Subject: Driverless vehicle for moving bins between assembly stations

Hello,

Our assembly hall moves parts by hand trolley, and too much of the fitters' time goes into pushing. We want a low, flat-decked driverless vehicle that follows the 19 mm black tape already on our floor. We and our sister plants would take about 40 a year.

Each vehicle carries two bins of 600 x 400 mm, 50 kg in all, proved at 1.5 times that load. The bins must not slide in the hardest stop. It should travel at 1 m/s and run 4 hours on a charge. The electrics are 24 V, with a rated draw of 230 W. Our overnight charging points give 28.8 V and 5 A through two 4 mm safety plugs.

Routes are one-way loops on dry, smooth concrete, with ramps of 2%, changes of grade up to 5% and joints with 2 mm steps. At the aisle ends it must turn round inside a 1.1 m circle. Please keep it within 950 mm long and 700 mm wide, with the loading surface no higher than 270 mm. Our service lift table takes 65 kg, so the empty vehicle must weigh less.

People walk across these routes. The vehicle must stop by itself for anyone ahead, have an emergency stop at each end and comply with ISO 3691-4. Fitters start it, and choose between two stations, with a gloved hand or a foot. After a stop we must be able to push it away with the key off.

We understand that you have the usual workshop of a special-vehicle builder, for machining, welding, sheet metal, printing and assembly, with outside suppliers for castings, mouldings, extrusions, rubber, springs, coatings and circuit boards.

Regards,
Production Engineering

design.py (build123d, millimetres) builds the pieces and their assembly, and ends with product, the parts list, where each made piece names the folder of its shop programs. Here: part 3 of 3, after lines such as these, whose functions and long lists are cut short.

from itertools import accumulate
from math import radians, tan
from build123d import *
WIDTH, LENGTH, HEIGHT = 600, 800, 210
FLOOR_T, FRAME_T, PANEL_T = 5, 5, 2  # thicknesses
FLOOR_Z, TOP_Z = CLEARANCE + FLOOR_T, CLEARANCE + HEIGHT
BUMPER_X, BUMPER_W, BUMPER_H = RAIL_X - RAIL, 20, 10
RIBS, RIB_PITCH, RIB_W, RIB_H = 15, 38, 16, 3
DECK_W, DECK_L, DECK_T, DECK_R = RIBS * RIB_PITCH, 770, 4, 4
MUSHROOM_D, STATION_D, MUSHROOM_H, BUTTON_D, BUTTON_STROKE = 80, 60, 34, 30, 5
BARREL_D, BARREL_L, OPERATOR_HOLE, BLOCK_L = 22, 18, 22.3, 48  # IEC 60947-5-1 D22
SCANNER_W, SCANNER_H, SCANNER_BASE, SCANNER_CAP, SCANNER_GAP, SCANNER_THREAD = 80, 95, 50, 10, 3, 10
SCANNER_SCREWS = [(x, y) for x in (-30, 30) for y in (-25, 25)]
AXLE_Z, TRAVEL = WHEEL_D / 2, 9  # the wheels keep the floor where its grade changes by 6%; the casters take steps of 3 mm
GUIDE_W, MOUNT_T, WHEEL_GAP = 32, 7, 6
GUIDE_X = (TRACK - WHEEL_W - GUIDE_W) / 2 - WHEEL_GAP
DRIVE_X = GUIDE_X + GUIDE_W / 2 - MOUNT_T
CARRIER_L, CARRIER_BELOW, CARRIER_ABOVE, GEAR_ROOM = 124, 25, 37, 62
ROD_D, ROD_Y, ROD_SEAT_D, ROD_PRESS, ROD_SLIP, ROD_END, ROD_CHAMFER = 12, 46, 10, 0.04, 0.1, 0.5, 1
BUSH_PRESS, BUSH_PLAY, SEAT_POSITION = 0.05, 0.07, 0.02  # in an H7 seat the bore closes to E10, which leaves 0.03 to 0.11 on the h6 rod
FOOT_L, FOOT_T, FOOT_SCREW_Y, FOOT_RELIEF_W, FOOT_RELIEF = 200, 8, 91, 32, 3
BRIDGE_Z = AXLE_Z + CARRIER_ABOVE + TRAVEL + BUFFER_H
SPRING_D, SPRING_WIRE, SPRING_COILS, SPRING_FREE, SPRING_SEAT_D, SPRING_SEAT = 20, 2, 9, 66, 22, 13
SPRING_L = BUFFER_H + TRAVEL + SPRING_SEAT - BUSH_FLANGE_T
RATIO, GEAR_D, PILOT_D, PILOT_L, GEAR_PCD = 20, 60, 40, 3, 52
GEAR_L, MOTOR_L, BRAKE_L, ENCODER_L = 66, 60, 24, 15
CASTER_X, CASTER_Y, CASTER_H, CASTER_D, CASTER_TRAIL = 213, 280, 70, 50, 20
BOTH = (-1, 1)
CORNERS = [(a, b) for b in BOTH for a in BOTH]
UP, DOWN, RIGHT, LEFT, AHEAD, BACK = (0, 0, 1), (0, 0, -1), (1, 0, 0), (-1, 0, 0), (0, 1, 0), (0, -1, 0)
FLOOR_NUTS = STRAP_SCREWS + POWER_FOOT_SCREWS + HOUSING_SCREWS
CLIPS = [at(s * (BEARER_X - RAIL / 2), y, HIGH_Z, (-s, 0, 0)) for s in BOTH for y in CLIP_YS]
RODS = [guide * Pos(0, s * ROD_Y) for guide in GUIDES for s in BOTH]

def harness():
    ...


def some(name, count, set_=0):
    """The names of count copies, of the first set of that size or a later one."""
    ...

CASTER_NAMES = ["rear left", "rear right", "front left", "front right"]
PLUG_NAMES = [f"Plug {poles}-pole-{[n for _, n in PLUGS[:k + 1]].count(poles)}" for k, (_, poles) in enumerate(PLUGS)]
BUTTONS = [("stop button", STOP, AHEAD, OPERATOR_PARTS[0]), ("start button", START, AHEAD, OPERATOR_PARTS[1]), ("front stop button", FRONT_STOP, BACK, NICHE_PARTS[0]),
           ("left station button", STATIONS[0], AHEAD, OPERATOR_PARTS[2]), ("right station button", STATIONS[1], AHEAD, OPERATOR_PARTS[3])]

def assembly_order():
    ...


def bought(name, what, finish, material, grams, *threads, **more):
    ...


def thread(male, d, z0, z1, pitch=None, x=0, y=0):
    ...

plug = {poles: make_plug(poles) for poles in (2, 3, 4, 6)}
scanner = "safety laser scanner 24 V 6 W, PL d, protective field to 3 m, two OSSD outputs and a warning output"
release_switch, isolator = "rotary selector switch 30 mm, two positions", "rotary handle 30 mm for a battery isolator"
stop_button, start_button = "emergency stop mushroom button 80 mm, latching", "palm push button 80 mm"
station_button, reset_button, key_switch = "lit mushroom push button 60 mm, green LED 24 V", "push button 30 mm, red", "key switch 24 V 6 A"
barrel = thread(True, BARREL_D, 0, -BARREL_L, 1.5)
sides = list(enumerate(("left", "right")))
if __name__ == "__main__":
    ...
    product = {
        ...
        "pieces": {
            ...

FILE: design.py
            **bought("Two-pole terminal block", "two-pole distribution terminal block, 2 x 4 ways, 41 A", "grey plastic", "PA6", 60),
            **bought("Fuse holder", "rail fuse holder 32 V with blade fuse (4 A logic, 2 A brakes, 10 A charging)", "black plastic", "PA6", 45),
            **bought("Contactor", "two-pole contactor 25 A DC with mirror contact, coil 24 V with suppressor", "dark grey plastic", "PA6", 210),
            **bought("Safety relay", "configurable safety relay 24 V, PL e, 12 inputs, 4 safe outputs, monitored reset", "#e8c020 plastic", "PA6", 260),
            **{name: piece for poles in plug for name, piece in bought(f"Plug {poles}-pole", f"JST XH header with keyed plug, {poles}-pole", "white plastic", "PA6", 1).items()},
            **bought("Emergency stop base", stop_button, "black plastic", "PA6", 20, barrel),
            **bought("Emergency stop button", stop_button, "#d42432 plastic", "PC", 45),
            **bought("Start button base", start_button, "black plastic", "PA6", 20, barrel),
            **bought("Start button", start_button, "black plastic", "PC", 45),
            **bought("Station button", station_button, "black plastic", "PA6", 20, barrel),
            **bought("Station button lens", station_button, "#6cc4b4 plastic", "PC", 25),
            **bought("Reset button", reset_button, "#a81430 plastic", "PA6", 12, barrel),
            **bought("Reset button cap", reset_button, "#b81430 plastic", "PC", 3),
            **bought("Key switch", key_switch, "black plastic", "PA6", 25, barrel),
            **bought("Key switch barrel", key_switch, "steel", "brass C360", 4),
            # Each operator has its own mix of opening contacts, closing contacts and lamp in this case
            **bought("Contact block", "two-pole contact block 24 V 6 A with M22 ring nut", "dark grey plastic", "PA6", 25, thread(False, BARREL_D, -PANEL_T, -BARREL_L - 2, 1.5)),
            **bought("Charging socket plus", "4 mm safety socket 24 A, red, with a contact that the plug opens", "#b04858 plastic", "PA6", 5, thread(True, 12, 0, -18, 0.75)),
            **bought("Charging socket minus", "4 mm safety socket 24 A, blue", "#3c5ca8 plastic", "PA6", 5, thread(True, 12, 0, -18, 0.75)),
            **bought("Bonding eyelet", "antistatic ring terminal M4 with 1 megohm resistor", "zinc steel", "brass C260", 2),
            **bought("Socket nut", "panel nut M12 x 0.75", "brass", "brass C360", 1.3, thread(False, 12, 0, 3, 0.75)),
            **bought("Safety scanner", scanner, "#e8c020 paint", "aluminium A380", 620, *[thread(False, 5, 0, SCANNER_THREAD, x=x, y=y) for x, y in SCANNER_SCREWS]),
            **bought("Scanner window", scanner, "black plastic", "PC", 180),
            **bought("Brake release switch", release_switch, "black plastic", "PA6", 12, barrel),
            **bought("Brake release knob", release_switch, "black plastic", "PA6", 6),
            **bought("Battery isolator", isolator, "#e8c020 plastic", "PA6", 12, barrel),
            **bought("Isolator knob", isolator, "#d42432 plastic", "PA6", 6),
            **bought("Isolator block", "load-break switch 32 A 48 V DC with M22 ring nut", "dark grey plastic", "PA6", 110, thread(False, BARREL_D, -PANEL_T, -BARREL_L - 2, 1.5)),
            **bought("Sounder", "panel sounder 24 V 20 mA", "black plastic", "PA6", 20, barrel),
            **bought("Sounder nut", "panel nut M22 x 1.5", "black plastic", "PA6", 2, thread(False, BARREL_D, 0, 6, 1.5))},
        "bodies": {
            "frame": ["Floor plate-1"],
            **{f"{side} carrier": [n for part, count in (("Carrier", 1), ("Guide bush", 4), ("Gearbox screw", 4), ("Gearbox case", 1),
                                                         ("Motor stator", 1), ("Motor brake", 1), ("Motor encoder", 1)) for n in some(part, count, k)] for k, side in sides},
            **{f"{side} wheel": [f"{part}-{k + 1}" for part in ("Gearbox output", "Rim", "Tyre", "Wheel washer", "Wheel screw, thread lock")] for k, side in sides},
            **{f"{side} rotor": some("Motor rotor", 1, k) for k, side in sides},
            **{f"{name} caster {part}": some(f"Caster {part}", 1, k) for k, name in enumerate(CASTER_NAMES) for part in ("fork", "wheel")},
            **{name: parts[1:] for name, _, _, parts in BUTTONS}},
        "joins": [
            # Clinch nuts and standoffs hold by metal that flows into their undercut, and the inserts are knurled and set hot
            *[[n, host, "press"] for name, count, hosts in (
                ("Floor clinch nut", len(FLOOR_NUTS), ["Floor plate-1"]), ("Tray clinch nut", 3, ["Power tray-1"]), ("Driver clinch nut", 4, ["Cross bridge-1"]), ("Standoff", 4, ["Cross bridge-1"]),
                ("Caster clinch nut", 8, some("Caster bracket", 4)), ("Board insert", 2, some("Sensor hood", 2)), ("Hood insert", 2, some("Sensor hood", 2)),
                ("Guide rod", 2, some("Guide foot", 2)), ("Dowel", 2, some("Guide foot", 2)), ("Guide bush", 4, some("Carrier", 2)),
                ("Niche clinch nut", 6, ["Front niche-1"])) for k, host in enumerate(hosts) for n in some(name, count, k)],
            *[[n, "Deck-1", "glue"] for n in some("Deck rib", RIBS)],
            *[[f"Battery pad-{k}", f"Battery strap-{k}", "glue"] for k in (1, 2)],
            *[[n, host, "glue"] for k, host in enumerate(("Battery tray-1", "Battery strap-1", "Battery tray-2", "Battery strap-2")) for n in some("Battery liner", 2, k)],
            *[[n, "Controller board-1", "solder"] for n in PLUG_NAMES[:-2]],
            *[[n, board, "solder"] for n, board in zip(PLUG_NAMES[-2:], some("Line sensor board", 2))],
            *[[n, "Mounting rail-1", "clamp"] for n in some("End clamp", 2)],
            *[[n, f"Long rail-{5 + (p.position.X > 0)}", "clamp"] for n, p in zip(some("Cable clip", len(CLIPS)), CLIPS)]],
        # The downward half of the suspension's range is for dips in the floor. The inner stops, springs and latch of the buttons are the bought units' own.
        "joints": [
            *[joint for (k, side), s in zip(sides, BOTH) for joint in (
                {"name": f"{side} suspension", "type": "slide", "on": "frame", "moves": f"{side} carrier", "at": [s * GUIDE_X, 0, AXLE_Z], "axis": UP, "range": [-TRAVEL, TRAVEL]},
                {"name": f"{side} wheel", "type": "hinge", "on": f"{side} carrier", "moves": f"{side} wheel", "at": [s * DRIVE_X, 0, AXLE_Z], "axis": LEFT},
                {"name": f"{side} rotor", "type": "hinge", "on": f"{side} carrier", "moves": f"{side} rotor", "at": [s * (DRIVE_X - GEAR_L - MOTOR_L / 2), 0, AXLE_Z], "axis": LEFT})],
            *[joint for name, (a, b) in zip(CASTER_NAMES, CORNERS) for joint in (
                {"name": f"{name} swivel", "type": "hinge", "on": "frame", "moves": f"{name} caster fork", "at": [a * CASTER_X, b * CASTER_Y, CASTER_H - 10], "axis": UP},
                {"name": f"{name} caster", "type": "hinge", "on": f"{name} caster fork", "moves": f"{name} caster wheel", "at": [a * CASTER_X, b * CASTER_Y - CASTER_TRAIL, CASTER_D / 2], "axis": LEFT})],
            *[{"name": name, "type": "slide", "on": "frame", "moves": name, "at": p.position, "axis": way, "range": [0, BUTTON_STROKE]} for name, p, way, _ in BUTTONS]],
        "stops": [
            *[{"joint": f"{side} suspension", "at": TRAVEL, "between": [f"Carrier-{k + 1}", f"Rubber buffer-{k + 1}"]} for k, side in sides],
            *[{"joint": f"{side} suspension", "at": -TRAVEL, "between": [f"Guide bush-{4 * k + 1}", f"Stop washer-{2 * k + 1}"]} for k, side in sides],
            *[{"joint": name, "at": end, "between": parts} for name, _, _, parts in BUTTONS for end in (0, BUTTON_STROKE)]],
        "couples": [{"follows": f"{side} rotor", "drive": f"{side} wheel", "ratio": RATIO, "between": [f"Motor rotor-{k + 1}", f"Gearbox output-{k + 1}"], "unit": True} for k, side in sides],
        "drives": [{"joint": f"{side} wheel", "by": [f"Motor stator-{k + 1}", f"Motor rotor-{k + 1}"], "rated": 5, "peak": 10, "speed": 900, "brake": True} for k, side in sides],
        "springs": [{"copy": f"Suspension spring-{k + 1}", "from": [f"{sides[k // 2][1]} carrier", [p.position.X, p.position.Y, BRIDGE_Z + SPRING_SEAT - SPRING_L]],
                     "to": ["frame", [p.position.X, p.position.Y, BRIDGE_Z + SPRING_SEAT]]} for k, p in enumerate(RODS)],
        "rolls": {"along": AHEAD, "wheels": [*[[f"{side} wheel", f"Tyre-{k + 1}"] for k, side in sides], *[[f"{name} caster", f"Caster wheel-{k + 1}"] for k, name in enumerate(CASTER_NAMES)]]},
        "tools": [{"on": "Deck-1", "at": [0, 0, TOP_Z + DECK_T + RIB_H], "payload_kg": 50}],
        "carries": [{"on": ["Deck-1"], "newtons": 750}],  # the proof load, 1.5 times the payload
        # Battery rail: two 12 V 22 Ah in series, 24 V, 2.5 mm2, a 25 A fuse on each plus pole, then the isolator in the front niche; minus is the first terminal block.
        # Motor rail: first pole of both contactors in series, second terminal block, 24 V, 2 x 10 A at peak, 2.5 mm2 to each driver.
        # Logic rail: 4 A fuse, key switch, third terminal block, 24 V, 0.9 A, to controller, safety relay and scanner; the controller makes 5 V, 0.3 A from it.
        # Brake rail: 2 A fuse, second pole of both contactors in series, two-pole terminal block (left row plus, right row minus), 24 V, 2 x 0.3 A. It has no link to the motor rail,
        # so a motor running down cannot hold its brake open.
        # Charging: red and blue socket, 10 A fuse, 28.8 V, 5 A, 1.5 mm2.
        # The frame floats: the control panel meets minus only through 1 megohm, so one chafed lead or a slipped tool makes no short.
        # Each motor (orange) and encoder (green) has its lead to its driver, each brake (black) to the brake rail; each driver has an RS-485 lead to the controller.
        # The safety relay holds both contactors and the drivers' safe torque off inputs (yellow) only while both emergency stops are out, the scanner's field is clear,
        # no plug is in the red socket, the release switch is off and the controller's watchdog is fed. A stop button needs the reset; after the scanner it waits 2 s.
        # With the bridges off the motors give 18 V at most, and the brakes take the energy.
        # The scanner sees 77 degrees to each side, 145 mm above the floor. Its field is 1.2 m long and 0.8 m wide; laden, a stop from 1.18 m/s takes 0.7 m.
        # Its warning field slows the controller first. The vehicle travels only forward, and turns on the spot at 0.3 m/s at its corners, with the sounder on.
        # Start button, both lit station buttons, both line sensors and the sounder each have a lead to a plug of the controller.
        "cables": harness(),
        # The two seats of each piece are reamed in one set-up; their pitches then differ by less than the least play of the bushes.
        "tolerances": {name: {"general": "ISO 2768-mK", "datums": [face, seats[0]], "features": [{"at": seat, "size": "H7", "position": SEAT_POSITION} for seat in seats]}
                       for name, face, seats in (("Carrier", [0, CARRIER_ABOVE, MOUNT_T - GUIDE_W / 2], [[s * ROD_Y, 0, MOUNT_T - GUIDE_W / 2] for s in BOTH]),
                                                 ("Guide foot", [0, 0, 0], [[0, s * ROD_Y, FOOT_T / 2] for s in BOTH]))},
        "order": assembly_order(),
        "show": [{"move": {"start button": BUTTON_STROKE}, "seconds": 0.3}, {"move": {"start button": 0}, "seconds": 0.3},
                 {"move": {"roll": 800}, "seconds": 2.4},
                 {"move": {"start button": BUTTON_STROKE}, "seconds": 0.3}, {"move": {"start button": 0}, "seconds": 0.3},
                 {"move": {"roll": 1400}, "seconds": 2},
                 {"move": {"stop button": BUTTON_STROKE}, "seconds": 0.4}],
        # The width is the body's, without the heads of the panel screws.
        "spec": {"size": [LENGTH - PANEL_T + BUMPER_H + MUSHROOM_H, WIDTH, TOP_Z + DECK_T + RIB_H], "grams": 50000,
                 # 230 W is the draw with both motors at their rated load. Laden and at full speed all the time it takes 86 W (rolling 50, logic 22, brakes 14),
                 # on which four fifths of the 528 Wh last 4.9 h.
                 "volts": 24, "watts": 230, "run_hours": 4}}
